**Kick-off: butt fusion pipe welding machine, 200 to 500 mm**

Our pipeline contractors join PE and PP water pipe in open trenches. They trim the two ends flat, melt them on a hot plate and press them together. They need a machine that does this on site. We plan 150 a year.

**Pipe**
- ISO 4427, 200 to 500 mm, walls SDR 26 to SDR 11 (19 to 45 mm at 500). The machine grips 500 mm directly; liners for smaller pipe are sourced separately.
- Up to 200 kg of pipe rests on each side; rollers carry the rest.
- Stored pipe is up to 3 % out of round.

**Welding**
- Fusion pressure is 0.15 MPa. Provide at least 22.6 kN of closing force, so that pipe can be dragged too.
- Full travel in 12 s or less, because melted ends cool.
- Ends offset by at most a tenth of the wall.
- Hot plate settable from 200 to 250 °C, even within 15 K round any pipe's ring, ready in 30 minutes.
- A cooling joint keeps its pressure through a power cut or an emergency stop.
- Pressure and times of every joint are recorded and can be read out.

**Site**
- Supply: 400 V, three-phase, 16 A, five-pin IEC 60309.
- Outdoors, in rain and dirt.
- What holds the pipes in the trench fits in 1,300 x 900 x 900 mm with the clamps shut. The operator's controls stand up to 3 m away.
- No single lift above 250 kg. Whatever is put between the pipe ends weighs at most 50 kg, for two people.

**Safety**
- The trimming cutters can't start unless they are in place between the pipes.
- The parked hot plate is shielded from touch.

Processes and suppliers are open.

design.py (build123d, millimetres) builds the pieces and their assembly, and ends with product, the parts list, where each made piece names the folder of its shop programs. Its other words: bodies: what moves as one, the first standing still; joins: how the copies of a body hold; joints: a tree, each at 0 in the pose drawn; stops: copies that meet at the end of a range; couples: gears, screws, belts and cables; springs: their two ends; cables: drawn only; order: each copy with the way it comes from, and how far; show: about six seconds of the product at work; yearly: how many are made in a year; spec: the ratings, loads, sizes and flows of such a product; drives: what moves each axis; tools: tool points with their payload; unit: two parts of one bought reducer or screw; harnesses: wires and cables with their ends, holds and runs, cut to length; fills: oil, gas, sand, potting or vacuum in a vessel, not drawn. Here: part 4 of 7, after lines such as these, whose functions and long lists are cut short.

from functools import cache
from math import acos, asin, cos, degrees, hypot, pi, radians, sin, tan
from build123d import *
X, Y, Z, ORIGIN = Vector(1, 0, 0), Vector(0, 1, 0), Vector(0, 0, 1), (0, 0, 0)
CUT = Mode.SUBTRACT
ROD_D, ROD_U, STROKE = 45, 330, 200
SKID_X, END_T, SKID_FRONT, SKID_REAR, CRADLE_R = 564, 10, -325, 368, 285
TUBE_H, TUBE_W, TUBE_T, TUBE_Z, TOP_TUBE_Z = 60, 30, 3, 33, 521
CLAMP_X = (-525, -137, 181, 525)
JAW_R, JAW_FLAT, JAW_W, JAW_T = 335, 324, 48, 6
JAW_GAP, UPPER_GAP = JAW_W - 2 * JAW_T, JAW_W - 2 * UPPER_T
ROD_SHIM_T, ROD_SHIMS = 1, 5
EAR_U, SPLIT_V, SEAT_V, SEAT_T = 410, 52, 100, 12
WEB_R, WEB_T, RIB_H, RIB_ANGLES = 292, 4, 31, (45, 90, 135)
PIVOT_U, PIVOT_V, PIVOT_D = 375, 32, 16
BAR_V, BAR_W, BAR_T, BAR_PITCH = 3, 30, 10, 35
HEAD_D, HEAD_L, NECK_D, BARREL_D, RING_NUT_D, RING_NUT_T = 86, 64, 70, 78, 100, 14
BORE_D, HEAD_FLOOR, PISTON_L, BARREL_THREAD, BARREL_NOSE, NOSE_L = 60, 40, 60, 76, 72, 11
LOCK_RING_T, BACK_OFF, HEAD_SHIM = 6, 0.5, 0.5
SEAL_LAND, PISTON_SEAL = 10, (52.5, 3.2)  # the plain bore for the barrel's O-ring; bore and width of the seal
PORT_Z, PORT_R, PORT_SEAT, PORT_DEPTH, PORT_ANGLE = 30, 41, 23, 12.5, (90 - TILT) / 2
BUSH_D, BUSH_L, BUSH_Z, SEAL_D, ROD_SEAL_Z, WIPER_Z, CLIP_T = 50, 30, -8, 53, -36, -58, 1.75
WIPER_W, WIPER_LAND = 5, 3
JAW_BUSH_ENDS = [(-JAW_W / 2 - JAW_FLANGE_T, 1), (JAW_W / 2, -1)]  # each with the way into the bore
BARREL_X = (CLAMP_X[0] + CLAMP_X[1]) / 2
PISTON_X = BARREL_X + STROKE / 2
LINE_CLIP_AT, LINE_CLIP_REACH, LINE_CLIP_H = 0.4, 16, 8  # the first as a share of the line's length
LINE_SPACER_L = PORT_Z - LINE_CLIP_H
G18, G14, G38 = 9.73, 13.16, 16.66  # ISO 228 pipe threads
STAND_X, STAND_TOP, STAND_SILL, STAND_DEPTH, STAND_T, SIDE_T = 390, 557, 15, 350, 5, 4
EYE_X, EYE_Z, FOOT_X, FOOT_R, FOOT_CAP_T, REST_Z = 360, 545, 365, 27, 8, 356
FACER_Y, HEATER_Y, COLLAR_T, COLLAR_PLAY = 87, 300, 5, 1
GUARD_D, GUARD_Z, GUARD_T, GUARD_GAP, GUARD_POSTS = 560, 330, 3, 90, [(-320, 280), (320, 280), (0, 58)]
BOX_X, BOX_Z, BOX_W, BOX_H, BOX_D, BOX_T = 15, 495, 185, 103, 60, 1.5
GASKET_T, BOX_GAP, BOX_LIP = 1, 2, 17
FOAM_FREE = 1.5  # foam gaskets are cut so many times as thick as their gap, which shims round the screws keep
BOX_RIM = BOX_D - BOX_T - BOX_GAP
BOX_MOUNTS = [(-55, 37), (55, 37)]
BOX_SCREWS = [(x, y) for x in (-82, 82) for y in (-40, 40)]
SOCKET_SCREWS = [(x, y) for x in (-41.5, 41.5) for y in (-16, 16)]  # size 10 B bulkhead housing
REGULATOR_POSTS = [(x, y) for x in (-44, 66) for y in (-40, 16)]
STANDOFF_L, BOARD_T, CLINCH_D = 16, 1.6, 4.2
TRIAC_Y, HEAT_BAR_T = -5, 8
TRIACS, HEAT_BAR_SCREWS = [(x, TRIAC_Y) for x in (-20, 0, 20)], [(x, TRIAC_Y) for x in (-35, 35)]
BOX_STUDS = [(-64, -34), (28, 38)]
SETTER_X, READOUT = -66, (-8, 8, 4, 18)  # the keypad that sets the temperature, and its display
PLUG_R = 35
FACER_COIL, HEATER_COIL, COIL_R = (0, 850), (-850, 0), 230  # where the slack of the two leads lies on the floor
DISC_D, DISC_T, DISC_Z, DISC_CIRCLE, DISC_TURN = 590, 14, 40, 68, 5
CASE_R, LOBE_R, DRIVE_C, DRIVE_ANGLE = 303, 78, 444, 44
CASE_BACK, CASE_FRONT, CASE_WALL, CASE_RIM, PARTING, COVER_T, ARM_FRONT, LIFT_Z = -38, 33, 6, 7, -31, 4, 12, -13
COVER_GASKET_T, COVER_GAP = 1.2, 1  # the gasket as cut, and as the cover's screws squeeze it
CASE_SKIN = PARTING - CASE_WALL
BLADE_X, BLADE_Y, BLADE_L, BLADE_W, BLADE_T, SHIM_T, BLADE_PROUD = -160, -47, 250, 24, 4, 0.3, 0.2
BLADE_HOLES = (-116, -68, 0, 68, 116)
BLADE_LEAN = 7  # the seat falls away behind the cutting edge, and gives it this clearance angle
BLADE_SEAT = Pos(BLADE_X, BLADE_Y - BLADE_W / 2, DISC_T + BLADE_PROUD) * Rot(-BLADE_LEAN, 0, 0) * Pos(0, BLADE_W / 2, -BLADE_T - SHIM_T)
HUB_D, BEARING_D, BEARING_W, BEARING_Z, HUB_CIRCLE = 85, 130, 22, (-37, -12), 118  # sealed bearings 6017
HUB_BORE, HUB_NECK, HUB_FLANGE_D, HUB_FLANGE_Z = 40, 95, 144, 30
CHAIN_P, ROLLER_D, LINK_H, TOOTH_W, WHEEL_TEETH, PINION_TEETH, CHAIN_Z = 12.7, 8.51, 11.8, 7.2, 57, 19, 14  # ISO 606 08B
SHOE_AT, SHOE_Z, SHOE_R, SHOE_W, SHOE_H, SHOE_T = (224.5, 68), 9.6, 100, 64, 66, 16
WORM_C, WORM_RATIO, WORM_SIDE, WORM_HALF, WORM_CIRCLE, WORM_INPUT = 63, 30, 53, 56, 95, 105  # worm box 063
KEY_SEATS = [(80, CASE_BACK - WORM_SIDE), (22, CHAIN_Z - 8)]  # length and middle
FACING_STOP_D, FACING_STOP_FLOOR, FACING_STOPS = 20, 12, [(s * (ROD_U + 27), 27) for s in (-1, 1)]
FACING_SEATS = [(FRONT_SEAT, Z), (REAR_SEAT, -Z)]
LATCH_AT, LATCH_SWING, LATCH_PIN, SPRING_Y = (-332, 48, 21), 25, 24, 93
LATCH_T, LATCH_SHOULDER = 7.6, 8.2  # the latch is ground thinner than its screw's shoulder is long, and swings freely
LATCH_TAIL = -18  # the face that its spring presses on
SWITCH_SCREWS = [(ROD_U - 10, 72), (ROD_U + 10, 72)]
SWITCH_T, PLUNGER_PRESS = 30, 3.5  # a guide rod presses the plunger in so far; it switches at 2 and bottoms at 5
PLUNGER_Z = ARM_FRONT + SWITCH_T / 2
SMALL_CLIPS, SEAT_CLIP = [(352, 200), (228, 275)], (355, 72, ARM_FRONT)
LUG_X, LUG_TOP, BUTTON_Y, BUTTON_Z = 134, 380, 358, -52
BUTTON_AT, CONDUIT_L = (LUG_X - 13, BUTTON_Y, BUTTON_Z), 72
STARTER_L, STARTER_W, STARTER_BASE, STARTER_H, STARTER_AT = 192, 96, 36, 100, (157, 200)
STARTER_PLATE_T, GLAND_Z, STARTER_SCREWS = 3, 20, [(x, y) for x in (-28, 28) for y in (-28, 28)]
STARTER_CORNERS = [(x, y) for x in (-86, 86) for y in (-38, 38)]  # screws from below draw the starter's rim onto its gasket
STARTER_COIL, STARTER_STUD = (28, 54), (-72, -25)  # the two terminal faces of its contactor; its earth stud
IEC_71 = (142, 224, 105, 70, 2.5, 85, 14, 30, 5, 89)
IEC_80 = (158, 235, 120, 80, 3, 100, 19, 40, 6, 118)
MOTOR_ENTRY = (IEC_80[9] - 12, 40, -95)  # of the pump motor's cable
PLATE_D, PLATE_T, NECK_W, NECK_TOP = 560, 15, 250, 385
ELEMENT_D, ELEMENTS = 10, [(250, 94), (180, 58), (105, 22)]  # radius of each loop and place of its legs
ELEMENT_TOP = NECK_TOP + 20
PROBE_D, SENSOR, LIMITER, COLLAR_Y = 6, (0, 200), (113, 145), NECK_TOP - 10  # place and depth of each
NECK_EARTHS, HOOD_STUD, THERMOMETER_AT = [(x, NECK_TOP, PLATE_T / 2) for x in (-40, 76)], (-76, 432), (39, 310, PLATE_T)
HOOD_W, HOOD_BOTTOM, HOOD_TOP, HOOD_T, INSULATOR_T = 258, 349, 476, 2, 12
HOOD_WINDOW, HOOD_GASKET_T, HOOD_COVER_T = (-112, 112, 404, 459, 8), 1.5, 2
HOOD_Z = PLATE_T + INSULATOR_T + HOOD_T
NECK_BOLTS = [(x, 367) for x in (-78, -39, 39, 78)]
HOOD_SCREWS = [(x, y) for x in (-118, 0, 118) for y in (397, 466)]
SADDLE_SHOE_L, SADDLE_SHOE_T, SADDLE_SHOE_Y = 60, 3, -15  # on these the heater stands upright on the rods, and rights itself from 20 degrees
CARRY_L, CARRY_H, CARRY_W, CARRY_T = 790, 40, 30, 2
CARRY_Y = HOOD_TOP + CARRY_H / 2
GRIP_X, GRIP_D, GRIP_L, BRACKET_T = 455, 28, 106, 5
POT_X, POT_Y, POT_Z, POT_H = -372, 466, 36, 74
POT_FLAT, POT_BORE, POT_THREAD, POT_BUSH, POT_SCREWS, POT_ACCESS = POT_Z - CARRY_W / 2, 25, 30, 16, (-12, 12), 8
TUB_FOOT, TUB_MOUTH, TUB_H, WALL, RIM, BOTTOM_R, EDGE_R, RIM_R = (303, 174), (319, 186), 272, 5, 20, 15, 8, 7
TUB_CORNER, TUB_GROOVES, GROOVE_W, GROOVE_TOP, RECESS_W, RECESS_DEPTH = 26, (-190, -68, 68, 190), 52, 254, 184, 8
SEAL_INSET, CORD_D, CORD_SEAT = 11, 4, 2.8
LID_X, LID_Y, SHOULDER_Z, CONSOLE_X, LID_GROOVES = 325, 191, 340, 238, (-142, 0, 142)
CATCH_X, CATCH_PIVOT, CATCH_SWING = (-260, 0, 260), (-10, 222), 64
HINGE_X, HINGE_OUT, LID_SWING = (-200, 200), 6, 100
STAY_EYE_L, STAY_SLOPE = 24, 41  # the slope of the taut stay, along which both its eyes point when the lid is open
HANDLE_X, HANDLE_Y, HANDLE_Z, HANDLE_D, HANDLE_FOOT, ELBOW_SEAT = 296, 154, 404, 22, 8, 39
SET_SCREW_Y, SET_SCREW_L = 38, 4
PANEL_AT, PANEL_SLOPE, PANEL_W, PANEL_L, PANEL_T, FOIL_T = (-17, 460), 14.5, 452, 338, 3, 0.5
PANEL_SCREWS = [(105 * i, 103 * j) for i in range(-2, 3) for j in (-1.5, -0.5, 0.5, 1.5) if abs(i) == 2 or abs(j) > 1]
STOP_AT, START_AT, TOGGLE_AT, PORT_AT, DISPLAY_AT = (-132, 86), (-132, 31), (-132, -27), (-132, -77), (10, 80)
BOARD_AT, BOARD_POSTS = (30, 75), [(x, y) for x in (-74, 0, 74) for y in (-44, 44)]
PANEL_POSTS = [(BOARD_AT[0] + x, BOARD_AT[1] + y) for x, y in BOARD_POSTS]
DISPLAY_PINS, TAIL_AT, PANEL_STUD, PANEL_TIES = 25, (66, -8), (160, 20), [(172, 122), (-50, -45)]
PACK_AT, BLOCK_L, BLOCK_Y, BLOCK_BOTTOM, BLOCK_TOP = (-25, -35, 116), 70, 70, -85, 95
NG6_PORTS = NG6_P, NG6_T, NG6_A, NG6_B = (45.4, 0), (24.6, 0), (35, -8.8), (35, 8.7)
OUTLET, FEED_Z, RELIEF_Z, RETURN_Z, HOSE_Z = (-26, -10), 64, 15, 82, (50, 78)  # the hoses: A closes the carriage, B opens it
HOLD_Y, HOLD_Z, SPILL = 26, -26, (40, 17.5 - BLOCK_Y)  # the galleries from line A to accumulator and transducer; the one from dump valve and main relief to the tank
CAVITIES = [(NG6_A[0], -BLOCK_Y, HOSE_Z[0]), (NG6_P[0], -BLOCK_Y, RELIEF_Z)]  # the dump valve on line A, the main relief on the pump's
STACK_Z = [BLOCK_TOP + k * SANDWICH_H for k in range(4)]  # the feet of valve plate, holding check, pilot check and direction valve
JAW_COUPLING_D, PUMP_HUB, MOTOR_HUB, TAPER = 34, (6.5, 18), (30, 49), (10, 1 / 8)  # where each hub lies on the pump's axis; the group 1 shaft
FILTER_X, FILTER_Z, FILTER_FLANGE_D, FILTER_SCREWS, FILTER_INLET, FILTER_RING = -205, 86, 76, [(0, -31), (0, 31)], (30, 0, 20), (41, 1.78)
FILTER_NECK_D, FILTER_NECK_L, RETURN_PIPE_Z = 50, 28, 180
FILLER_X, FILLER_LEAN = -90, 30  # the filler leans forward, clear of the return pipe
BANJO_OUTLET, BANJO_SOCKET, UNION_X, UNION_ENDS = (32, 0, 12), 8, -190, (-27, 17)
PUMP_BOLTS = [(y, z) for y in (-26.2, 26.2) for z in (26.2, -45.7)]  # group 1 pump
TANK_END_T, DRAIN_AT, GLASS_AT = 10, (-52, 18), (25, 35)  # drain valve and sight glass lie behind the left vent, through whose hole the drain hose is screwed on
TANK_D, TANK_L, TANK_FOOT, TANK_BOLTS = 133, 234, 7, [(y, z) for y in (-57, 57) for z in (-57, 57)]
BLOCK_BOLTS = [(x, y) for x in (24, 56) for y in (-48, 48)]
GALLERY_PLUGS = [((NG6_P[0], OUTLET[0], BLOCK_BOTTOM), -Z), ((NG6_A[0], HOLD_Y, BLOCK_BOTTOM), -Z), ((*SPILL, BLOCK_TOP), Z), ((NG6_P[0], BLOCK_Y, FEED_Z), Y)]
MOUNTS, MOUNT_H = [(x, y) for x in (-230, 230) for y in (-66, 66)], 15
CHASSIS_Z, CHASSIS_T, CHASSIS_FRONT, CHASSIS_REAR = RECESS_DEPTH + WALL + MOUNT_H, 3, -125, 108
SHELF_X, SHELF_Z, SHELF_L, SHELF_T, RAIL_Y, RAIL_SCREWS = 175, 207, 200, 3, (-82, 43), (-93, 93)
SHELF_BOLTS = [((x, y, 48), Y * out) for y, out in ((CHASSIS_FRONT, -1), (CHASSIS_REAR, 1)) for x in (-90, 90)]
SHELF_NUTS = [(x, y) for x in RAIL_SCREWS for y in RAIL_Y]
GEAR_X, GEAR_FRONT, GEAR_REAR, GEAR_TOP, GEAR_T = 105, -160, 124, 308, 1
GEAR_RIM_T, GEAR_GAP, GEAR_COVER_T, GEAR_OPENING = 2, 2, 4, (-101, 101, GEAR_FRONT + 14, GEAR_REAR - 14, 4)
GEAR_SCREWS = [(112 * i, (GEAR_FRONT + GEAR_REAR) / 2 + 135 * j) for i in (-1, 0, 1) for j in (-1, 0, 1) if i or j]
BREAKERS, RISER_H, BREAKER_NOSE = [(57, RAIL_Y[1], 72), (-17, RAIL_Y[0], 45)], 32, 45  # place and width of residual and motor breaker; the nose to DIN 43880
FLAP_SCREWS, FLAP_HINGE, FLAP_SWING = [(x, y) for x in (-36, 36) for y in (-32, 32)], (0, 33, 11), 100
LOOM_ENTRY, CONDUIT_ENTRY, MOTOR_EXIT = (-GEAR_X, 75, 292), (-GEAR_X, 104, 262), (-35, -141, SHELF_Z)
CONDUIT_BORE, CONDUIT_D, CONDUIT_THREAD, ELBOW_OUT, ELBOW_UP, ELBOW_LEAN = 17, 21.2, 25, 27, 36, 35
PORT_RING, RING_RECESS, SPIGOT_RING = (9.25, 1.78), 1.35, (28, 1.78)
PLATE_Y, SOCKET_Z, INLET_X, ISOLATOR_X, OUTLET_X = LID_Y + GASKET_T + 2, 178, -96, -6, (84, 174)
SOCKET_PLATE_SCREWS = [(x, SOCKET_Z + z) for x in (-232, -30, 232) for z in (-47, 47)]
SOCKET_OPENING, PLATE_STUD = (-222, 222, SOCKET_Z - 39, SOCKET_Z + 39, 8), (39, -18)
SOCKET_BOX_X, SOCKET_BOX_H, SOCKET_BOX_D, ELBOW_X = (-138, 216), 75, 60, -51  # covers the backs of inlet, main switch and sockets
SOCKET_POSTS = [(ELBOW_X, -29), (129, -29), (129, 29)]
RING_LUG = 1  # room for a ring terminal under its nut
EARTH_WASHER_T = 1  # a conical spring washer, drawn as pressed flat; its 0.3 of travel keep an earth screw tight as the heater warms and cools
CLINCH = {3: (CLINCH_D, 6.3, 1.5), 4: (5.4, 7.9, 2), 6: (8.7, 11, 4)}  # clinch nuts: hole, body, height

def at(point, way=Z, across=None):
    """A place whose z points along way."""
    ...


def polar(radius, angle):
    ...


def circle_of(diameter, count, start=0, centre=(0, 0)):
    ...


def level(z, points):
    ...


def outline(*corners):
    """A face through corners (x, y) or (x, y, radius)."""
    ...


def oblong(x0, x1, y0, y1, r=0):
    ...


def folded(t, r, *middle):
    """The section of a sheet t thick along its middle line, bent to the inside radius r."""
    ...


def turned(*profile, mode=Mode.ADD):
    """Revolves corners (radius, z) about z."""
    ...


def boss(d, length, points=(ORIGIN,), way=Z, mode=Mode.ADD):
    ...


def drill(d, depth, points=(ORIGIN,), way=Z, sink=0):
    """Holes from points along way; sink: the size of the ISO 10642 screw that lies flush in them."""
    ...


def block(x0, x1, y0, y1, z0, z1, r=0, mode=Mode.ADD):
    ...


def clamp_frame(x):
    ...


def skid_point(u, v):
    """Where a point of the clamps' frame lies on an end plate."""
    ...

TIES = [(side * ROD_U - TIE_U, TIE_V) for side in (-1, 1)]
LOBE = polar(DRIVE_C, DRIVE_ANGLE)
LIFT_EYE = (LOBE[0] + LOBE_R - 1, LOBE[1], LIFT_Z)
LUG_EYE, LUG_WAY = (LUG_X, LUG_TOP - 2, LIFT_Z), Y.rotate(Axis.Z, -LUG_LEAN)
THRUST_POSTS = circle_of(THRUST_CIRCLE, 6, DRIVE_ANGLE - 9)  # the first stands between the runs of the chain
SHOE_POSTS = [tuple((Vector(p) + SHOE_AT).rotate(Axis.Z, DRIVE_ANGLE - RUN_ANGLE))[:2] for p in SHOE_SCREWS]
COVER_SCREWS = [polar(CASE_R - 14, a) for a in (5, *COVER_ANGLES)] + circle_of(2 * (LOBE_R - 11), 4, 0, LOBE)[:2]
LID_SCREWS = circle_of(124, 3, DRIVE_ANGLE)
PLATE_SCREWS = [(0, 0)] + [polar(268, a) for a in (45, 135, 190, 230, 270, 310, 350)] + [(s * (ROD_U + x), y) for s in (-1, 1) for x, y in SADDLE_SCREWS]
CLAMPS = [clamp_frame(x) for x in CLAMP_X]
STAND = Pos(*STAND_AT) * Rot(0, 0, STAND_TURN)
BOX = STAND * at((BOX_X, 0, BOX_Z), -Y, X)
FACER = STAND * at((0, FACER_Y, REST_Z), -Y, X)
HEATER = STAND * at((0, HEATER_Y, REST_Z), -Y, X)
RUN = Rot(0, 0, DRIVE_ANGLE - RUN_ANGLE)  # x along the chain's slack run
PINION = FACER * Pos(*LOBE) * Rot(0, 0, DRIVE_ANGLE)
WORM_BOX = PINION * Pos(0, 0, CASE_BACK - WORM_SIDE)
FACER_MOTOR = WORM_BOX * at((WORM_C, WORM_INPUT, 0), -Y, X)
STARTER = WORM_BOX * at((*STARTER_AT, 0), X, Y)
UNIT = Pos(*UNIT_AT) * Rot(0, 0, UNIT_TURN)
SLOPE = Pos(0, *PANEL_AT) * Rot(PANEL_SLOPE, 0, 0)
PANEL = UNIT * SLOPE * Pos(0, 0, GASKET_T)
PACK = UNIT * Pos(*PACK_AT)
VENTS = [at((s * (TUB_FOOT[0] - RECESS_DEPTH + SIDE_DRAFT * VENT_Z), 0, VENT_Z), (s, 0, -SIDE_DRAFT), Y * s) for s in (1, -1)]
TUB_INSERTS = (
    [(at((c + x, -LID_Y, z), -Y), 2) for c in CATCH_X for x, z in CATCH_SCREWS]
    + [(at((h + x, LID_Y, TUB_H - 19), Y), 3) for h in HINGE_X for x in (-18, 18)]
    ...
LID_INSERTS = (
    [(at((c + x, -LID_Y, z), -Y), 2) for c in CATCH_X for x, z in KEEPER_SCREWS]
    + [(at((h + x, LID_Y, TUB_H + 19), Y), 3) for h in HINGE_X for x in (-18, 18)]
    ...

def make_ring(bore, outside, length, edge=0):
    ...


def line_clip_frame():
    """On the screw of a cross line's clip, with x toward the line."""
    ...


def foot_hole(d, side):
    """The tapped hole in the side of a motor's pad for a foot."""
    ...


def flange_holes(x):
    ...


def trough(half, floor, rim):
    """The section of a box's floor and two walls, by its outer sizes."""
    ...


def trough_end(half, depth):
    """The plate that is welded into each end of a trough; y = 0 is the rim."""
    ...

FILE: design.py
def make_tank_shell():
    with BuildPart() as part:
        add(make_ring(TANK_D - 6, TANK_D, TANK_L))
        drill(24, 10, [(*polar(TANK_D / 2, -FILLER_LEAN), -FILLER_X - TANK_FOOT)], -X.rotate(Axis.Z, -FILLER_LEAN))
        drill(FILTER_NECK_D, 10, [(TANK_D / 2, 0, -FILTER_X - TANK_FOOT)], -X)
    return part.part


def make_tank_end():
    with BuildPart() as part:
        boss(TANK_D, TANK_END_T)
        drill(G14, TANK_END_T, level(0, [DRAIN_AT, GLASS_AT]))  # G1/4
    return part.part


def make_filler_neck():
    return make_ring(G38, 23.8, 24)  # G3/8


def make_filter_neck():
    """z = 0 is the face for the filter's O-ring."""
    r, rim = (FILTER_NECK_D - 0.2) / 2, FILTER_FLANGE_D / 2
    with BuildPart() as part:
        turned((20, -FILTER_NECK_L), (r, -FILTER_NECK_L), (r, -10), (rim, -10), (rim, 0), (20, 0))
        drill(6, 10, level(0, FILTER_SCREWS), -Z)  # M6
    return part.part


def make_rubber_mount():
    with BuildPart() as part:
        boss(30, MOUNT_H)
        boss(8, MOUNT_H + 11)
        drill(8, 8)
    return part.part


def make_gear_shelf():
    """A bridge over the pump motor, whose terminal box looks through the front leg."""
    front, rear, top = CHASSIS_FRONT - SHELF_T / 2, CHASSIS_REAR + SHELF_T / 2, SHELF_Z - SHELF_T / 2
    with BuildPart() as part:
        extrude(Plane.YZ * folded(SHELF_T, 4, (rear, 36), (rear, top), (front, top), (front, 36)), SHELF_L / 2, both=True)
        extrude(Plane.XZ.offset(-CHASSIS_FRONT) * oblong(-79, 9, 0, 161, 10), SHELF_T, mode=CUT)
        for p, way in SHELF_BOLTS:
            drill(6.6, SHELF_T, [p], way)
        drill(CLINCH[4][0], SHELF_T, level(SHELF_Z, SHELF_NUTS), -Z)
    return part.part


def make_switch_box():
    """The screws of the rails hold it to the shelf."""
    with BuildPart() as part:
        extrude(Plane.XZ.offset(-GEAR_REAR) * trough(GEAR_X, SHELF_Z, GEAR_TOP), GEAR_REAR - GEAR_FRONT)
        drill(4.5, GEAR_T, level(SHELF_Z, SHELF_NUTS))
        drill(12, GEAR_T, [MOTOR_EXIT])
        drill(16.2, GEAR_T, [LOOM_ENTRY], X)
        drill(CONDUIT_THREAD + 0.2, GEAR_T, [CONDUIT_ENTRY], X)
    return part.part


def make_switch_box_end():
    return trough_end(GEAR_X, GEAR_TOP - SHELF_Z)


def gear_cover_blank(thickness, hole):
    block(-GEAR_X - 15, GEAR_X + 15, GEAR_FRONT, GEAR_REAR, 0, thickness, 6)
    drill(hole, thickness, level(0, GEAR_SCREWS))


def gear_frame(thickness, hole):
    with BuildPart() as part:
        gear_cover_blank(thickness, hole)
        extrude(oblong(*GEAR_OPENING), thickness, mode=CUT)
    return part.part


def make_switch_box_rim():
    return gear_frame(GEAR_RIM_T, CLINCH[4][0])


def make_switch_box_gasket():
    return gear_frame(FOAM_FREE * GEAR_GAP, 7.2)


def make_switch_box_cover():
    """Fits closely round the breakers' noses, and comes off only with a key."""
    with BuildPart() as part:
        gear_cover_blank(GEAR_COVER_T, 4.5)
        for x, y, width in BREAKERS:
            with BuildSketch():
                with Locations((x, y)):
                    RectangleRounded(width + 2, BREAKER_NOSE + 2, 1.5)
            extrude(amount=GEAR_COVER_T, mode=CUT)
            drill(4.5, GEAR_COVER_T, [(x + a, y + b, 0) for a, b in FLAP_SCREWS])
    return part.part


def make_breaker_window():
    """The seals that are moulded onto its two faces, and the flap's snap, aren't drawn"""
    x, y, z = FLAP_HINGE
    with BuildPart() as part:
        block(-50, 50, -38, 38, 0, 7.5, 4)
        block(-38, 38, -24, 24, 0, 7.5, 2, CUT)
        for x0 in (-30, 24):
            block(x0, x0 + 6, y - 3, y + 3, 0, z + 3)
        boss(2.5, 48, [(-24, y, z)], X)
        drill(4, 6.8, level(0, FLAP_SCREWS))  # blind inserts M4
    return part.part


def make_breaker_flap():
    x, y, z = FLAP_HINGE
    with BuildPart() as part:
        block(-44, 44, -29, 29, 7.5, z + 3, 4)
        block(-40, 40, -25, 25, 7.5, z + 1, 2, CUT)
        block(-12, 12, -38, -29, z + 1, z + 3)  # for a finger
        block(-23.8, 23.8, 29, y, z + 1, z + 3)
        boss(6, 47.6, [(-23.8, y, z)], X)
        drill(2.56, 47.6, [(-23.8, y, z)], X)
    return part.part


def make_din_rail():
    with BuildPart() as part:  # EN 60715, 35 x 7.5
        extrude(Plane.YZ * folded(1, 0.8, (-17.5, 7), (-13, 7), (-13, 0.5), (13, 0.5), (13, 7), (17.5, 7)), SHELF_L / 2, both=True)
        drill(4.5, 1, [(x, 0, 0) for x in RAIL_SCREWS])
    return part.part


def rail_clasp(width):
    extrude(Plane.YZ * outline((-17.6, 3), (17.6, 3), (17, 6.45), (17.55, 6.45), (17.55, 7.5), (-17.55, 7.5), (-17.55, 6.45), (-17, 6.45)), width / 2, both=True, mode=CUT)

def make_rail_riser():
    """Snaps onto a rail, and has the rail's lips again at its top."""
    half = [(22, 3), (22, 12), (13, 20), (13, RISER_H + 6.5), (17.5, RISER_H + 6.5), (17.5, RISER_H + 7.5)]
    with BuildPart() as part:  # EN 60715
        extrude(Plane.YZ * outline(*half, *[(-y, z) for y, z in half[::-1]]), 9, both=True)
        rail_clasp(18)
    return part.part


def make_rail_device(width, length, high, poles, toggle=False):
    """A modular device that snaps over the rail's lips; z = 0 is the rail's foot."""
    half, step, nose = length / 2, 0.7 * high, BREAKER_NOSE / 2
    with BuildPart() as part:
        extrude(Plane.YZ * outline((-half, 3), (half, 3), (half, step), (nose, step), (nose, high), (-nose, high), (-nose, step), (-half, step)), width / 2, both=True)
        rail_clasp(width)
        drill(5, 6, [(width * ((k + 0.5) / poles - 0.5), s * (half - 3.5), step) for k in range(poles) for s in (-1, 1)], -Z)  # wells of the terminal screws
        if toggle:
            block(4 - width / 2, width / 2 - 4, -12, 12, high - 9, high, 1, CUT)
            extrude(Plane.YZ * outline((-6, high - 9), (5, high - 9), (10, high - 2, 1), (6, high, 1)), width / 2 - 6, both=True)
            boss(6, 1.5, [(width / 2 - 9, 17, high)])  # test button
    return part.part


# ================================================================ places
EARS = [c * Rot(0, a, 0) for c in CLAMPS for a in (180, 0)]  # front and rear of each clamp, x outward
LOWER_HALVES = [c * Rot(0, 0, 180) for c in CLAMPS]
RIBS = [Rot(0, 0, a) * at((WEB_R, 0, 0), Y, X) for a in RIB_ANGLES]
RODS = [clamp_frame(0) * Pos(s * ROD_U, 0) for s in (-1, 1)]
JAW_BUSHES = [r * Pos(0, 0, CLAMP_X[2]) for r in RODS]
SHOULDERS = (CLAMP_X[0] + JAW_W / 2, CLAMP_X[1] - JAW_W / 2)
HEADS = [r * Pos(0, 0, x) * Rot(0, 0, PORT_ANGLE - 90) * Rot(a, 0, 0) for r in RODS for x, a in zip(SHOULDERS, (0, 180))]
PISTONS = [r * Pos(0, 0, PISTON_X) for r in RODS]
PORT_X = (SHOULDERS[0] + PORT_Z, SHOULDERS[1] - PORT_Z)
LINE_POSTS = [clamp_frame(x) * line_clip_frame() * Rot(a, 0, 0) for x, a in zip(SHOULDERS, (0, 180))]
FRONT_ROD, REAR_ROD = skid_point(-ROD_U, 0), skid_point(ROD_U, 0)
COUPLINGS = [at((x, REAR_ROD[0] + PORT_R, REAR_ROD[1]), Y, tail) for x, tail in zip(PORT_X, (X, -Z))]
REAR_TUBE_Y = SKID_REAR - TUBE_W / 2
GUARDS = [STAND * at((0, y, 0), Y * out, X * -out) for y, out in ((STAND_DEPTH - GUARD_GAP, -1), (STAND_DEPTH + STAND_T, 1))]
DISCS = FACER * Rot(0, 0, DISC_TURN)
BLADES = [DISCS * at((BLADE_X, BLADE_SEAT.position.Y, s * (DISC_Z + BLADE_SEAT.position.Z)), Z * s, X) * Rot(-s * BLADE_LEAN, 0, 0) for s in (1, -1)]
COVER_TOP = CASE_FRONT + COVER_GAP + COVER_T
SHAFT_ENDS = [PINION * Pos(0, 0, CHAIN_Z + TOOTH_W), WORM_BOX * at((0, 0, -WORM_HALF), -Z)]
STOP_SEATS = [FACER * at((*p, z), way) for z, way in FACING_SEATS for p in FACING_STOPS]
LATCH = FACER * Pos(*LATCH_AT)
LATCH_SPRING = FACER * at((LATCH_AT[0] + LATCH_TAIL, SPRING_Y, LATCH_AT[2] + LATCH_T / 2), X)
STARTER_PLATE = STARTER * Pos(0, 0, -GASKET_T - STARTER_PLATE_T)
STARTER_GLAND = STARTER * at((STARTER_L / 2, 0, GLAND_Z), X, Y)
LEAD_CLIP = WORM_BOX * Rot(0, 0, -45) * at((WORM_CIRCLE / 2, 0, -WORM_SIDE), -Z, X)
MOTOR_CLIP = FACER_MOTOR * at(foot_hole(IEC_71[0], -1), -Y, -X)
SWITCH_CLIPS = [FACER * at((*p, CASE_SKIN), -Z, X) for p in SMALL_CLIPS] + [FACER * Pos(*SEAT_CLIP)]
SIDES = [HEATER, HEATER * Rot(0, 180, 0)]
PLATE_EARTHS = [side * at(p, Y, X) for side, p in zip(SIDES, NECK_EARTHS)]
POT = HEATER * at((POT_X, POT_Y, POT_Z), Y, X)
BOX_GLAND = BOX * at((-BOX_W / 2, 0, BOX_D / 2 + 4), -X, Z)
PLUGS = [STAND * at((-187, -691, PLUG_R), (*polar(1, -24), 0)), STAND * at((FACER_COIL[0], FACER_COIL[1] - 30, PLUG_R), -Y)]  # the facer's lies behind the stand
HEATER_PLUG = STAND * at((HEATER_COIL[0], HEATER_COIL[1] + 40, 21.5), Y, X)
CATCHES = [UNIT * Pos(x, -LID_Y) for x in CATCH_X]
HINGES = [UNIT * Pos(x, LID_Y + HINGE_OUT, TUB_H) for x in HINGE_X]
STAY_EYES = [UNIT * inserts[-2][0] * Rot(0, 0, turn) for inserts, turn in ((TUB_INSERTS, STAY_SLOPE), (LID_INSERTS, STAY_SLOPE + LID_SWING - 180))]
POSTS = [UNIT * Pos(x, 0, SHOULDER_Z) * Rot(0, 0, a) * Pos(0, -HANDLE_Y) for x in (-HANDLE_X, HANDLE_X) for a in (0, 180)]
SOCKETS = [UNIT * at((x, PLATE_Y, SOCKET_Z), Y, X) for x in (INLET_X, *OUTLET_X, ISOLATOR_X)]
HOSE_PORTS = [PACK * at((NG6_A[0], BLOCK_Y, z), Y, -X) for z in HOSE_Z]
UNIONS = [UNIT * at((UNION_X, PLATE_Y, PACK_AT[2] + z), Y, X) for z in HOSE_Z]
FACE = PANEL * Pos(0, 0, PANEL_T + FOIL_T)
CONTROL_BOARD = PANEL * at((*BOARD_AT, PANEL_T - STANDOFF_L), -Z, -X)  # its parts face into the case
PUMP_MOTOR = PACK * at((BLOCK_L, 0, 0), -X, -Y)
PUMP_SHAFT = PACK * at(ORIGIN, X, -Y)
TANK = PACK * at(ORIGIN, -X, Z)
TANK_END = TANK * Pos(0, 0, TANK_FOOT + TANK_L)
FILLER = TANK * Rot(0, 0, -FILLER_LEAN) * at((TANK_D / 2 - 4.5, 0, -FILLER_X), X)
FILTER = PACK * Pos(FILTER_X, 0, FILTER_Z)
STACK = [PACK * Pos(0, 0, z) for z in STACK_Z]
TERMINAL_LID = PUMP_MOTOR * at((IEC_80[9], 0, MOTOR_ENTRY[2]), X, Y)
SHELF = UNIT * Pos(SHELF_X, 0)
RAILS = [SHELF * Pos(0, y, SHELF_Z + GEAR_T) for y in RAIL_Y]
GEAR_RIM = SHELF * Pos(0, 0, GEAR_TOP)
BREAKER_WINDOWS = [GEAR_RIM * Pos(x, y, GEAR_RIM_T + GEAR_GAP + GEAR_COVER_T) for x, y, width in BREAKERS]
RAISED = [SHELF * Pos(x, y, SHELF_Z + GEAR_T + RISER_H) for x, y, width in BREAKERS]
LOOM_GLAND = SHELF * at(LOOM_ENTRY, -X, Y)
SOCKET_PLATE = UNIT * at((0, PLATE_Y, SOCKET_Z), -Y, X)
SOCKET_BOX = SOCKET_PLATE * Pos(0, 0, 2)
CONDUIT_ENDS = [SOCKET_BOX * Pos(ELBOW_X, 0, SOCKET_BOX_D + GEAR_T) * Rot(0, 0, -ELBOW_LEAN), SHELF * at(CONDUIT_ENTRY, -X, Z)]
EARTHS = [  # the face that each earth stud stands on, with x the way its wire leaves; the sheet's thickness; the rings under its nut
    (BOX * at((*BOX_STUDS[0], BOX_T), Z, Y), BOX_T, 1),
    (BOX * at((*BOX_STUDS[1], BOX_T), Z, X), BOX_T, 1),
    (HEATER * at((*HOOD_STUD, HOOD_T - HOOD_Z), Z, Y), HOOD_T, 2),
    (SOCKET_PLATE * at((*PLATE_STUD, 2), Z, Y), 2, 1),
    (PANEL * at((*PANEL_STUD, 0), -Z, X), PANEL_T, 1),
    (STARTER * Pos(*STARTER_STUD, -GASKET_T), STARTER_PLATE_T, 1),
]

PLACES = {
    # skid
    "End plate": [at((x, 0, 0), X, Y) for x in (-SKID_X - END_T, SKID_X)],
    "Skid tube": [at((0, SKID_FRONT + TUBE_W / 2, TUBE_Z), X, -Y), at((0, REAR_TUBE_Y, TUBE_Z), X, Y), at((0, REAR_TUBE_Y, TOP_TUBE_Z), X, -Y)],
    "Cross tube": [at((0, (SKID_FRONT + SKID_REAR) / 2, TUBE_Z), Y, -X)],
    "Gusset": [at((-s * SKID_X, REAR_TUBE_Y, z + up * TUBE_H / 2), Y * -s * up, X * s) for z, up in ((TUBE_Z, 1), (TOP_TUBE_Z, -1)) for s in (1, -1)],
    # clamps
    "Lower jaw plate": [c * Pos(0, 0, z) for c in CLAMPS for z in (-JAW_W / 2, JAW_GAP / 2)],
    "Upper jaw plate": [c * Pos(0, 0, z) for c in CLAMPS for z in (-JAW_W / 2, UPPER_GAP / 2)],
    "Jaw web": LOWER_HALVES,
    "Upper web": CLAMPS,
    "Jaw rib": [h * rib for h in LOWER_HALVES for rib in RIBS],
    "Upper rib": [c * rib for c in CLAMPS for rib in RIBS],
    "Bolt seat": [e * at((PIVOT_U, SEAT_V - SEAT_T, 0), Y, X) for e in EARS],
    "Jaw tongue": [e * at((WEB_R - WEB_T, SPLIT_V, 0), -X, Y) for e in EARS],
    "Jaw sleeve": [e * Pos(ROD_U, 0, -JAW_GAP / 2) for e in EARS],
    "Ear block": [e * at((EAR_U, BAR_V, 0), X, -Z) for e in EARS],
    "Pivot pin": [e * Pos(PIVOT_U, PIVOT_V) for e in EARS],
    "Eye spacer": [e * at((PIVOT_U, PIVOT_V, s * JAW_GAP / 2), Z * -s) for e in EARS for s in (-1, 1)],
    "Swing bolt": [e * at((PIVOT_U, PIVOT_V, 0), Y, X) for e in EARS],
    "Clamp nut": [e * at((PIVOT_U, SEAT_V, 0), Y, X) for e in EARS],
    "Jaw bush": JAW_BUSHES,
    "Jaw bearing": [b * Pos(0, 0, -BUSH_L / 2) for b in JAW_BUSHES],
    "Jaw wiper": [b * at((0, 0, z + inward * WIPER_LAND), Z * inward) for b in JAW_BUSHES for z, inward in JAW_BUSH_ENDS],
    "Anchor bush": [r * Pos(0, 0, CLAMP_X[3]) for r in RODS],
    "Thrust collar": [r * Pos(0, 0, CLAMP_X[3] + JAW_W / 2) for r in RODS],
    "Rod shim": [r * Pos(0, 0, SKID_X - (k + 1) * ROD_SHIM_T) for k in range(ROD_SHIMS) for r in RODS],
    "Link bar": [CLAMPS[2] * at((s * EAR_U, BAR_V, 0), X * s, Z) for s in (-1, 1)],
    "Park spacer": [e * at((EAR_U, BAR_V, 0), X) for e in EARS[2:4]],
    "Bar screw": [e * at((EAR_U + BAR_T, BAR_V, 0), X) for e in EARS[2:]],
    # cylinders
    "Guide rod": RODS,
    "Rod screw": [r * at((0, 0, s * (SKID_X + END_T)), Z * s) for s in (-1, 1) for r in RODS],
    "Piston": PISTONS,
    "Retaining ring": [p * at((0, 0, s * PISTON_L / 2), Z * s) for p in PISTONS for s in (-1, 1)],
    "Piston O-ring": [p * Pos(0, 0, 8.65) for p in PISTONS],
    "Piston seal": [p * Pos(0, 0, -PISTON_SEAL[1] / 2) for p in PISTONS],
    "Wear band": [p * Pos(0, 0, z) for p in PISTONS for z in (-24.9, 15.1)],
    "Barrel": [r * Pos(0, 0, BARREL_X) for r in RODS],
    "Barrel O-ring": [h * Pos(0, 0, HEAD_FLOOR + BACK_OFF + 3.65) for h in HEADS],
    "Cylinder head": HEADS,
    "Lock ring": [h * Pos(0, 0, HEAD_L) for h in HEADS],
    "Head shim": HEADS,
    "Guide bush": [h * Pos(0, 0, BUSH_Z) for h in HEADS],
    "Rod seal": [h * Pos(0, 0, ROD_SEAL_Z) for h in HEADS],
    "Wiper": [h * Pos(0, 0, WIPER_Z) for h in HEADS],
    "Ring nut": [h * at((0, 0, -JAW_W), -Z) for h in HEADS],
    "Tie rod": [clamp_frame(BARREL_X) * Pos(*p) for p in TIES],
    "Tie nut": [c * at((*p, s * JAW_W / 2), Z * s) for c, s in zip(CLAMPS, (-1, 1)) for p in TIES],
    "Cross line": [clamp_frame(x) for x in PORT_X],
    "Line spacer": LINE_POSTS,
    "Line clip": [p * half for half in (Pos(0, 0, LINE_SPACER_L), Pos(0, 0, PORT_Z + LINE_CLIP_H) * Rot(180, 0, 0)) for p in LINE_POSTS],
    "Line screw": [p * Pos(0, 0, PORT_Z + LINE_CLIP_H) for p in LINE_POSTS],
    "Stud fitting": [r * at((0, -PORT_R, x), -Y, Z) for r in RODS for x in PORT_X],
    "Bleed plug": [at((x, FRONT_ROD[0] + PORT_R, FRONT_ROD[1]), Y) for x in PORT_X],
    "Quick coupling": COUPLINGS,
    "Dust cap": [at(COUPLINGS[1].position + Y * 96, Y, -X)],
    # stand
    "Stand front": [STAND * at((0, STAND_T, 0), -Y, X)],
    "Stand back": [STAND * at((0, STAND_DEPTH + STAND_T, 0), -Y, X)],
    "Heat shield": [STAND],
    "Stand side": [STAND * at((s * (STAND_X - 10) - SIDE_T / 2, STAND_T, 90), X, Y) for s in (-1, 1)],
    "Stand tube": [STAND * at((s * x, STAND_T, z), Y, -X) for x, z in ((ROD_U, REST_Z), (FOOT_X, FOOT_R)) for s in (-1, 1)],
    "Stand collar": [STAND * at((s * ROD_U, y + side * COLLAR_PLAY, REST_Z), Y * side) for s in (-1, 1) for y, side in ((FACER_Y - ARM_FRONT - (s < 0), -1), (FACER_Y - CASE_BACK, 1), (HEATER_Y - SADDLE_SHOE_L / 2, -1), (HEATER_Y + SADDLE_SHOE_L / 2, 1))],
    "Foot cap": [STAND * at((s * FOOT_X, y, FOOT_R), Y * out) for y, out in ((0, -1), (STAND_DEPTH + STAND_T, 1)) for s in (-1, 1)],
    "Plate guard": GUARDS,
    "Guard post": [GUARDS[0] * at((*p, 0), -Z) for p in GUARD_POSTS],
    "Guard screw": [guard * Pos(*p, GUARD_T) for guard in GUARDS for p in GUARD_POSTS],
    "Thermostat box": [BOX],
    "Box gasket": [BOX * Pos(0, 0, BOX_RIM)],
    "Box shim": [BOX * Pos(*p, BOX_RIM) for p in BOX_SCREWS],
    "Thermostat cover": [BOX],
    "Box screw": [BOX * Pos(*p, BOX_T) for p in BOX_MOUNTS],
    "Standoff": [BOX * Pos(*p) for p in REGULATOR_POSTS] + [PANEL * at((*p, PANEL_T), -Z) for p in PANEL_POSTS],
    "Clinch nut": [BOX * at(p, -Z) for p in level(BOX_RIM - BOX_T, BOX_SCREWS) + level(BOX_D - BOX_T, SOCKET_SCREWS)],
    "Earth stud": [face * Pos(0, 0, -t) for face, t, rings in EARTHS],
    "Earth nut": [face * Pos(0, 0, rings * RING_LUG) for face, t, rings in EARTHS],
    "Heat bar": [BOX * Pos(0, 0, BOX_T)],
    "Heat bar screw": [BOX * at((*p, 0), -Z) for p in HEAT_BAR_SCREWS],
    "Triac": [BOX * Pos(*p, BOX_T + HEAT_BAR_T) for p in TRIACS],
    "Triac screw": [BOX * Pos(*p, BOX_T + HEAT_BAR_T + 1.3) for p in TRIACS],
    "Regulator board": [BOX * Pos(0, 0, STANDOFF_L)],
    "Board screw": [BOX * Pos(*p, STANDOFF_L + BOARD_T) for p in REGULATOR_POSTS] + [CONTROL_BOARD * Pos(*p, BOARD_T) for p in BOARD_POSTS],
    "Heater socket": [BOX * Pos(0, 0, BOX_D)],
    "Socket lever": [BOX * Pos(0, 0, BOX_D)],
    "Box cover screw": [BOX * Pos(*p, BOX_D) for p in BOX_SCREWS] + [BOX * Pos(*p, BOX_D + 4) for p in SOCKET_SCREWS],
    "Thermostat keypad": [BOX * Pos(SETTER_X, 0, BOX_D)],
    "Long spiral gland": [BOX_GLAND],
    "Gland nut": [BOX_GLAND * at((0, 0, -BOX_T), -Z)],
    "Power plug": PLUGS,
    "Plug ring": PLUGS,
    "Plug gland": PLUGS,
    "Heater plug": [HEATER_PLUG],
    "Heater plug gland": [HEATER_PLUG * at((0, 0, 25), -Z)],
    # facer
    "Facer housing": [FACER],
    "Facer gasket": [FACER * Pos(0, 0, CASE_FRONT)],
    "Facer cover": [FACER * Pos(0, 0, CASE_FRONT + COVER_GAP)],
    "Cover screw": [FACER * Pos(*p, COVER_TOP) for p in COVER_SCREWS],
    "Thrust pad": [FACER * at((*p, z), way) for z, way in ((COVER_TOP, Z), (CASE_BACK, -Z)) for p in THRUST_POSTS],
    "Inspection lid": [FACER * Pos(*LOBE, COVER_TOP)],
    "Inspection screw": [FACER * Pos(*LOBE) * Pos(*p, COVER_TOP + 3) for p in LID_SCREWS],
    "Bearing outer": [FACER * Pos(0, 0, z) for z in BEARING_Z],
    "Bearing inner": [FACER * Pos(0, 0, z) for z in BEARING_Z],
    "Facer hub": [FACER],
    "Hub spacer": [FACER * Pos(0, 0, z) for z in (-DISC_Z, BEARING_Z[0] + BEARING_W)],
    "Felt ring": [FACER * Pos(0, 0, CASE_FRONT + COVER_GAP)],
    "Chain wheel": [FACER * Rot(0, 0, DRIVE_ANGLE) * Pos(0, 0, CHAIN_Z)],
    "Wheel screw": [FACER * Pos(*p, HUB_FLANGE_Z) for p in circle_of(HUB_CIRCLE, 6, DRIVE_ANGLE)],
    "Chain pinion": [PINION * Pos(0, 0, CHAIN_Z)],
    "Chain": [FACER * Rot(0, 0, DRIVE_ANGLE) * Pos(0, 0, CHAIN_Z + TOOTH_W / 2)],
    "Chain shoe": [FACER * RUN * Pos(*SHOE_AT, SHOE_Z)],
    "Shoe washer": [FACER * Pos(*p, SHOE_Z + SHOE_T) for p in SHOE_POSTS],
    "Shoe screw": [FACER * Pos(*p, SHOE_Z + SHOE_T + 1.6) for p in SHOE_POSTS],
    "Drive shaft": [PINION],
    "Long key": [WORM_BOX],
    "Short key": [PINION * Pos(0, 0, KEY_SEATS[1][1])],
    "Shaft washer": SHAFT_ENDS,
    "Lock washer": [s * Pos(0, 0, 3) for s in SHAFT_ENDS],
    "Shaft bolt": [s * Pos(0, 0, 5.5) for s in SHAFT_ENDS],
    "Worm box": [WORM_BOX],
    "Worm wheel": [WORM_BOX],
    "Worm": [FACER_MOTOR],
    "Worm box screw": [WORM_BOX * Pos(*p, WORM_SIDE + 10) for p in circle_of(WORM_CIRCLE, 4)],
    "Facer motor": [FACER_MOTOR],
    "Facer motor shaft": [FACER_MOTOR],
    "Flange bolt": [FACER_MOTOR * Pos(*p, 8) for p in circle_of(IEC_71[5], 4, 45)],
    "Lead clip": [LEAD_CLIP],
    "Clip screw": [LEAD_CLIP * Pos(0, 0, 2)],
    "Motor clip": [MOTOR_CLIP],
    "Motor clip screw": [MOTOR_CLIP * Pos(0, 0, 2)],
    "Motor gasket": [STARTER_PLATE * Pos(0, 0, -GASKET_T)],
    "Starter plate": [STARTER_PLATE],
    "Starter gasket": [STARTER * Pos(0, 0, -GASKET_T)],
    "Starter shim": [face * Pos(*p, -GASKET_T) for face, screws in ((STARTER_PLATE, STARTER_SCREWS), (STARTER, STARTER_SCREWS + STARTER_CORNERS)) for p in screws],
    "Corner screw": [STARTER_PLATE * at((*p, 0), -Z) for p in STARTER_CORNERS],
    "Starter base": [STARTER],
    "Starter lid": [STARTER],
    "Starter flap": [STARTER],
    "Starter catch": [STARTER],
    "Starter screw": [STARTER * Pos(*p, 3) for p in STARTER_SCREWS],
    "Short spiral gland": [STARTER_GLAND],
    "Switch gland": [STARTER * at((-STARTER_L / 2, 0, GLAND_Z), -X)],
    "Front disc": [DISCS * Pos(0, 0, DISC_Z)],
    "Rear disc": [DISCS * Pos(0, 0, -DISC_Z)],
    "Disc screw": [DISCS * at((*p, s * (DISC_Z + DISC_T)), Z * s) for s in (1, -1) for p in circle_of(DISC_CIRCLE, 4, 15)],
    "Blade shim": BLADES,
    "Blade": [b * Pos(0, 0, SHIM_T) for b in BLADES],
    "Blade screw": [b * Pos(x, 0, SHIM_T + BLADE_T) for b in BLADES for x in BLADE_HOLES],
    "Front stop": STOP_SEATS[:2],
    "Rear stop": STOP_SEATS[2:],
    "Stop screw": [s * Pos(0, 0, FACING_STOP_FLOOR) for s in STOP_SEATS],
    "Facer latch": [LATCH],
    "Latch screw": [LATCH],
    "Latch pin": [LATCH * Pos(0, LATCH_PIN, -16)],
    "Latch spring": [LATCH_SPRING],
    "Seat switch": [FACER * Pos(ROD_U, 0, ARM_FRONT)],
    "Switch plunger": [FACER * at((ROD_U, ROD_D / 2 - PLUNGER_PRESS, PLUNGER_Z), Y)],
    "Switch screw": [FACER * Pos(*p, ARM_FRONT + SWITCH_T) for p in SWITCH_SCREWS],
    "Switch clip": SWITCH_CLIPS,
    "Switch clip screw": [c * Pos(0, 0, 2) for c in SWITCH_CLIPS],
    "Run button": [FACER * at(BUTTON_AT, -X)],
    "Button conduit": [FACER * at((LUG_X + 1, BUTTON_Y, BUTTON_Z), X)],
    "Lifting eye": [FACER * at(LIFT_EYE, X, Y)],
    "Lug eye": [FACER * at(LUG_EYE, LUG_WAY, Z)],
    # heater
    "Heater front": SIDES[:1],
    "Heater back": SIDES[1:],
    "Outer element": [HEATER],
    "Middle element": [HEATER],
    "Inner element": [HEATER],
    "Plate sensor": [HEATER * at((0, NECK_TOP, 0), Y)],
    "Thermal limiter": [HEATER * at((LIMITER[0], NECK_TOP, 0), Y, X)],
    "Terminal nut": [HEATER * at((s * leg, ELEMENT_TOP + RING_LUG, 0), Y) for radius, leg in ELEMENTS for s in (-1, 1)],
    "Earth washer": [face * Pos(0, 0, RING_LUG) for face in PLATE_EARTHS],
    "Earth screw": [face * Pos(0, 0, RING_LUG + EARTH_WASHER_T) for face in PLATE_EARTHS],
    "Thermometer": [SIDES[1] * Pos(*THERMOMETER_AT)],
    "Heater saddle": [s * Pos(ROD_U, 0) for s in SIDES],
    "Saddle shoe": [s * Pos(ROD_U, 0) for s in SIDES],
    "Plate screw": [HEATER * Pos(*p, PLATE_T) for p in PLATE_SCREWS],
    "Neck insulator": [s * Pos(0, 0, PLATE_T) for s in SIDES],
    "Neck sleeve": [s * Pos(*p, PLATE_T) for s in SIDES for p in NECK_BOLTS],
    "Terminal hood": [HEATER],
    "Hood front": [HEATER * Pos(0, 0, HOOD_Z - HOOD_T)],
    "Hood nut": [HEATER * at((*p, HOOD_Z - HOOD_T), -Z) for p in HOOD_SCREWS],
    "Hood end": [HEATER * at((x, 0, 0), X, Y) for x in (HOOD_W / 2 - HOOD_T, -HOOD_W / 2)],
    "Neck bolt": [HEATER * Pos(*p, HOOD_Z) for p in NECK_BOLTS],
    "Neck nut": [SIDES[1] * Pos(*p, HOOD_Z) for p in NECK_BOLTS],
    "Hood gasket": [HEATER * Pos(0, 0, HOOD_Z)],
    "Terminal cover": [HEATER * Pos(0, 0, HOOD_Z + HOOD_GASKET_T)],
    "Hood screw": [HEATER * Pos(*p, HOOD_Z + HOOD_GASKET_T + HOOD_COVER_T) for p in HOOD_SCREWS],
    "Carry bar": [HEATER * at((0, CARRY_Y, 0), X, -Z)],
    "Hood grommet": [HEATER * at((0, HOOD_TOP - HOOD_T, 0), Y)],
    "Grip bracket": [s * Pos(CARRY_L / 2, CARRY_Y) for s in SIDES],
    "Grip": [s * at((GRIP_X, CARRY_Y, 0), Y) for s in SIDES],
    "Grip screw": [s * at((GRIP_X, CARRY_Y + up * (GRIP_L / 2 + BRACKET_T), 0), Y * up) for up in (1, -1) for s in SIDES],
    "Cable hook": [HEATER * Pos(22 - GRIP_X, CARRY_Y - GRIP_L / 2 - BRACKET_T)],
    "Cable pot": [POT],
    "Pot bush": [HEATER * Pos(POT_X, CARRY_Y, CARRY_W / 2 - CARRY_T - 0.5)],
    "Pot cap": [POT * Pos(0, 0, POT_H)],
    "Pot screw": [HEATER * at((POT_X, CARRY_Y + y, CARRY_W / 2 - CARRY_T), -Z) for y in POT_SCREWS],
    "Bar bung": [HEATER * Pos(POT_X, CARRY_Y + y, -CARRY_W / 2) for y in POT_SCREWS],
    "Pot gland": [POT * Rot(180, 0, 0)],
    # case
    "Tub": [UNIT],
    "Lid": [UNIT],
    "Tub insert": [UNIT * place for place, held in TUB_INSERTS],
    "Lid insert": [UNIT * place for place, held in LID_INSERTS],
    "Tub screw": [UNIT * place * Pos(0, 0, held) for place, held in TUB_INSERTS],
    "Lid screw": [UNIT * place * Pos(0, 0, held) for place, held in LID_INSERTS if held <= PANEL_T],
    "Lid seal": [UNIT * Pos(0, 0, TUB_H - CORD_SEAT + CORD_D / 2)],
    "Catch base": CATCHES,
    "Catch lever": CATCHES,
    "Catch lock": CATCHES,
    "Catch keeper": CATCHES,
    "Hinge base": HINGES,
    "Hinge leaf": HINGES,
    "Stay eye": STAY_EYES,
    "Handle foot": POSTS,
    "Handle elbow": [p * Pos(0, 0, HANDLE_FOOT) for p in POSTS],
    "Handle tube": [UNIT * at((x, 26 - HANDLE_Y, HANDLE_Z), Y) for x in (-HANDLE_X, HANDLE_X)],
    "Handle set screw": [p * at((0, SET_SCREW_Y, HANDLE_Z - SHOULDER_Z - HANDLE_D / 2 - SET_SCREW_L), -Z) for p in POSTS],
    "Handle washer": [p * at((0, 0, -WALL), -Z) for p in POSTS],
    "Handle nut": [p * at((0, 0, -WALL - 2), -Z) for p in POSTS],
    "Handle screw": [p * Pos(0, 0, HANDLE_FOOT + ELBOW_SEAT) for p in POSTS],
    "Vent": [UNIT * vent for vent in VENTS],
    "Socket gasket": [SOCKET_PLATE * Pos(0, 0, 2)],
    "Socket shim": [UNIT * at((x, LID_Y, z), Y) for x, z in SOCKET_PLATE_SCREWS],
    "Socket plate": [SOCKET_PLATE],
    "Sheet nut": [s * at((*p, -2), -Z) for s in SOCKETS for p in flange_holes(0)] + [SHELF * at(p, -Z) for p in level(SHELF_Z - SHELF_T, SHELF_NUTS)],
    "Mains inlet": SOCKETS[:1],
    "Power socket": SOCKETS[1:3],
    "Main switch": SOCKETS[3:],
    "Socket screw": [s * Pos(*p, 5) for s in SOCKETS for p in flange_holes(0)],
    "Socket box": [SOCKET_BOX],
    "Socket box end": [SOCKET_BOX * at((x, 0, GASKET_T), X * s, Y * -s) for x, s in zip(SOCKET_BOX_X, (1, -1))],
    "Socket post": [SOCKET_BOX * Pos(*p) for p in SOCKET_POSTS],
    "Post screw": [SOCKET_BOX * at((*p, z), way) for z, way in ((-2, -Z), (SOCKET_BOX_D + GEAR_T, Z)) for p in SOCKET_POSTS],
    "Conduit elbow": CONDUIT_ENDS[:1],
    "Conduit fitting": CONDUIT_ENDS[1:],
    "Conduit nut": [c * at((0, 0, -GEAR_T), -Z) for c in CONDUIT_ENDS],
    "Bulkhead union": UNIONS,
    "Union nut": [u * at((0, 0, -2), -Z) for u in UNIONS],
    "Loom clip": [UNIT * inserts[-1][0] for inserts in (TUB_INSERTS, LID_INSERTS)],

    # panel
    "Panel gasket": [UNIT * SLOPE],
    "Panel shim": [UNIT * SLOPE * Pos(*p) for p in PANEL_SCREWS],
    "Panel": [PANEL],
    "Panel screw": [PANEL * Pos(*p, PANEL_T) for p in PANEL_SCREWS],
    "Keypad": [PANEL * Pos(0, 0, PANEL_T)],
    "Display window": [FACE * Pos(*DISPLAY_AT)],
    "Control board": [CONTROL_BOARD],
    "Display": [PANEL * Pos(*DISPLAY_AT, PANEL_T - STANDOFF_L)],
    "Stop disc": [FACE * Pos(*STOP_AT)],
    "Stop body": [FACE * Pos(*STOP_AT, 1)],
    "Stop knob": [FACE * Pos(*STOP_AT, 17)],
    "Start body": [FACE * Pos(*START_AT)],
    "Start cap": [FACE * Pos(*START_AT, 12)],
    "Log port": [FACE * Pos(*PORT_AT)],
    "Button nut": [PANEL * Pos(*p, -6) for p in (STOP_AT, START_AT, PORT_AT)],
    "Tie mount": [PANEL * at((*p, 0), -Z, X) for p in PANEL_TIES],
    "Jog switch": [FACE * Pos(*TOGGLE_AT)],
    "Jog nut": [PANEL * Pos(*TOGGLE_AT, -3)],
    # power pack and switchgear
    "Rubber mount": [UNIT * Pos(*p, CHASSIS_Z - MOUNT_H) for p in MOUNTS],
    "Mount screw": [UNIT * at((*p, RECESS_DEPTH), -Z) for p in MOUNTS],
    "Mount nut": [UNIT * Pos(*p, CHASSIS_Z + CHASSIS_T) for p in MOUNTS],
    "Chassis": [UNIT],
    "Manifold": [PACK],
    "Manifold screw": [PACK * at((*p, BLOCK_BOTTOM - CHASSIS_T), -Z) for p in BLOCK_BOLTS],
    "Gallery plug": [PACK * at(*mouth) for mouth in GALLERY_PLUGS],
    "Pump motor": [PUMP_MOTOR],
    "Pump motor shaft": [PUMP_MOTOR],
    "Terminal lid": [TERMINAL_LID],
    "Terminal lid screw": [TERMINAL_LID * Pos(x, y, 3) for x in (-28, 28) for y in (-28, 28)],
    "Motor gland": [PUMP_MOTOR * at(MOTOR_ENTRY, Y, Z)],
    "Sealing washer": [PUMP_MOTOR * Pos(*p, BLOCK_L - 10) for p in circle_of(IEC_80[5], 4, 45)],
    "Motor screw": [PUMP_MOTOR * Pos(*p, BLOCK_L - 9) for p in circle_of(IEC_80[5], 4, 45)],
    "Motor hub": [PUMP_SHAFT],
    "Hub set screw": [PUMP_SHAFT * at((0, IEC_80[6] / 2 + 6, sum(MOTOR_HUB) / 2), Y)],
    "Coupling spider": [PUMP_SHAFT],
    "Pump hub": [PUMP_SHAFT],
    "Pump nut": [PUMP_SHAFT * Pos(0, 0, PUMP_HUB[1])],
    "Pump": [PACK],
    "Pump shaft": [PUMP_SHAFT],
    "Pump screw": [PACK * at((-12, *p), -X) for p in PUMP_BOLTS],
    "Spigot O-ring": [PACK * at((-RING_RECESS / 2, 0, 0), X)],
    "Port O-ring": [PACK * at((-RING_RECESS / 2, *OUTLET), X)] + [foot * Pos(*p, RING_RECESS / 2) for foot in STACK for p in NG6_PORTS],
    "Check valve": [PACK * at((1, *OUTLET), X)],
    "Strainer": [PACK * at((-72, 0, -35), -X)],
    "Return pipe": [PACK],
    "Return banjo": [PACK * at((0, 0, RETURN_Z), -X, Z), FILTER * at(FILTER_INLET, X, Z)],
    "Return filter": [FILTER],
    "Filter O-ring": [FILTER * Pos(0, 0, RING_RECESS / 2)],
    "Filter screw": [FILTER * Pos(*p, 6) for p in FILTER_SCREWS],
    "Dump valve": [PACK * at(CAVITIES[0], -Y)],
    "Relief valve": [PACK * at(CAVITIES[1], -Y)],
    "Transducer": [PACK * at((NG6_A[0], -BLOCK_Y, HOLD_Z), -Y)],
    "Accumulator": [PACK * at((NG6_A[0], BLOCK_Y, HOLD_Z), Y)],
    "Banjo fitting": HOSE_PORTS,
    "Valve plate": [STACK[0]],
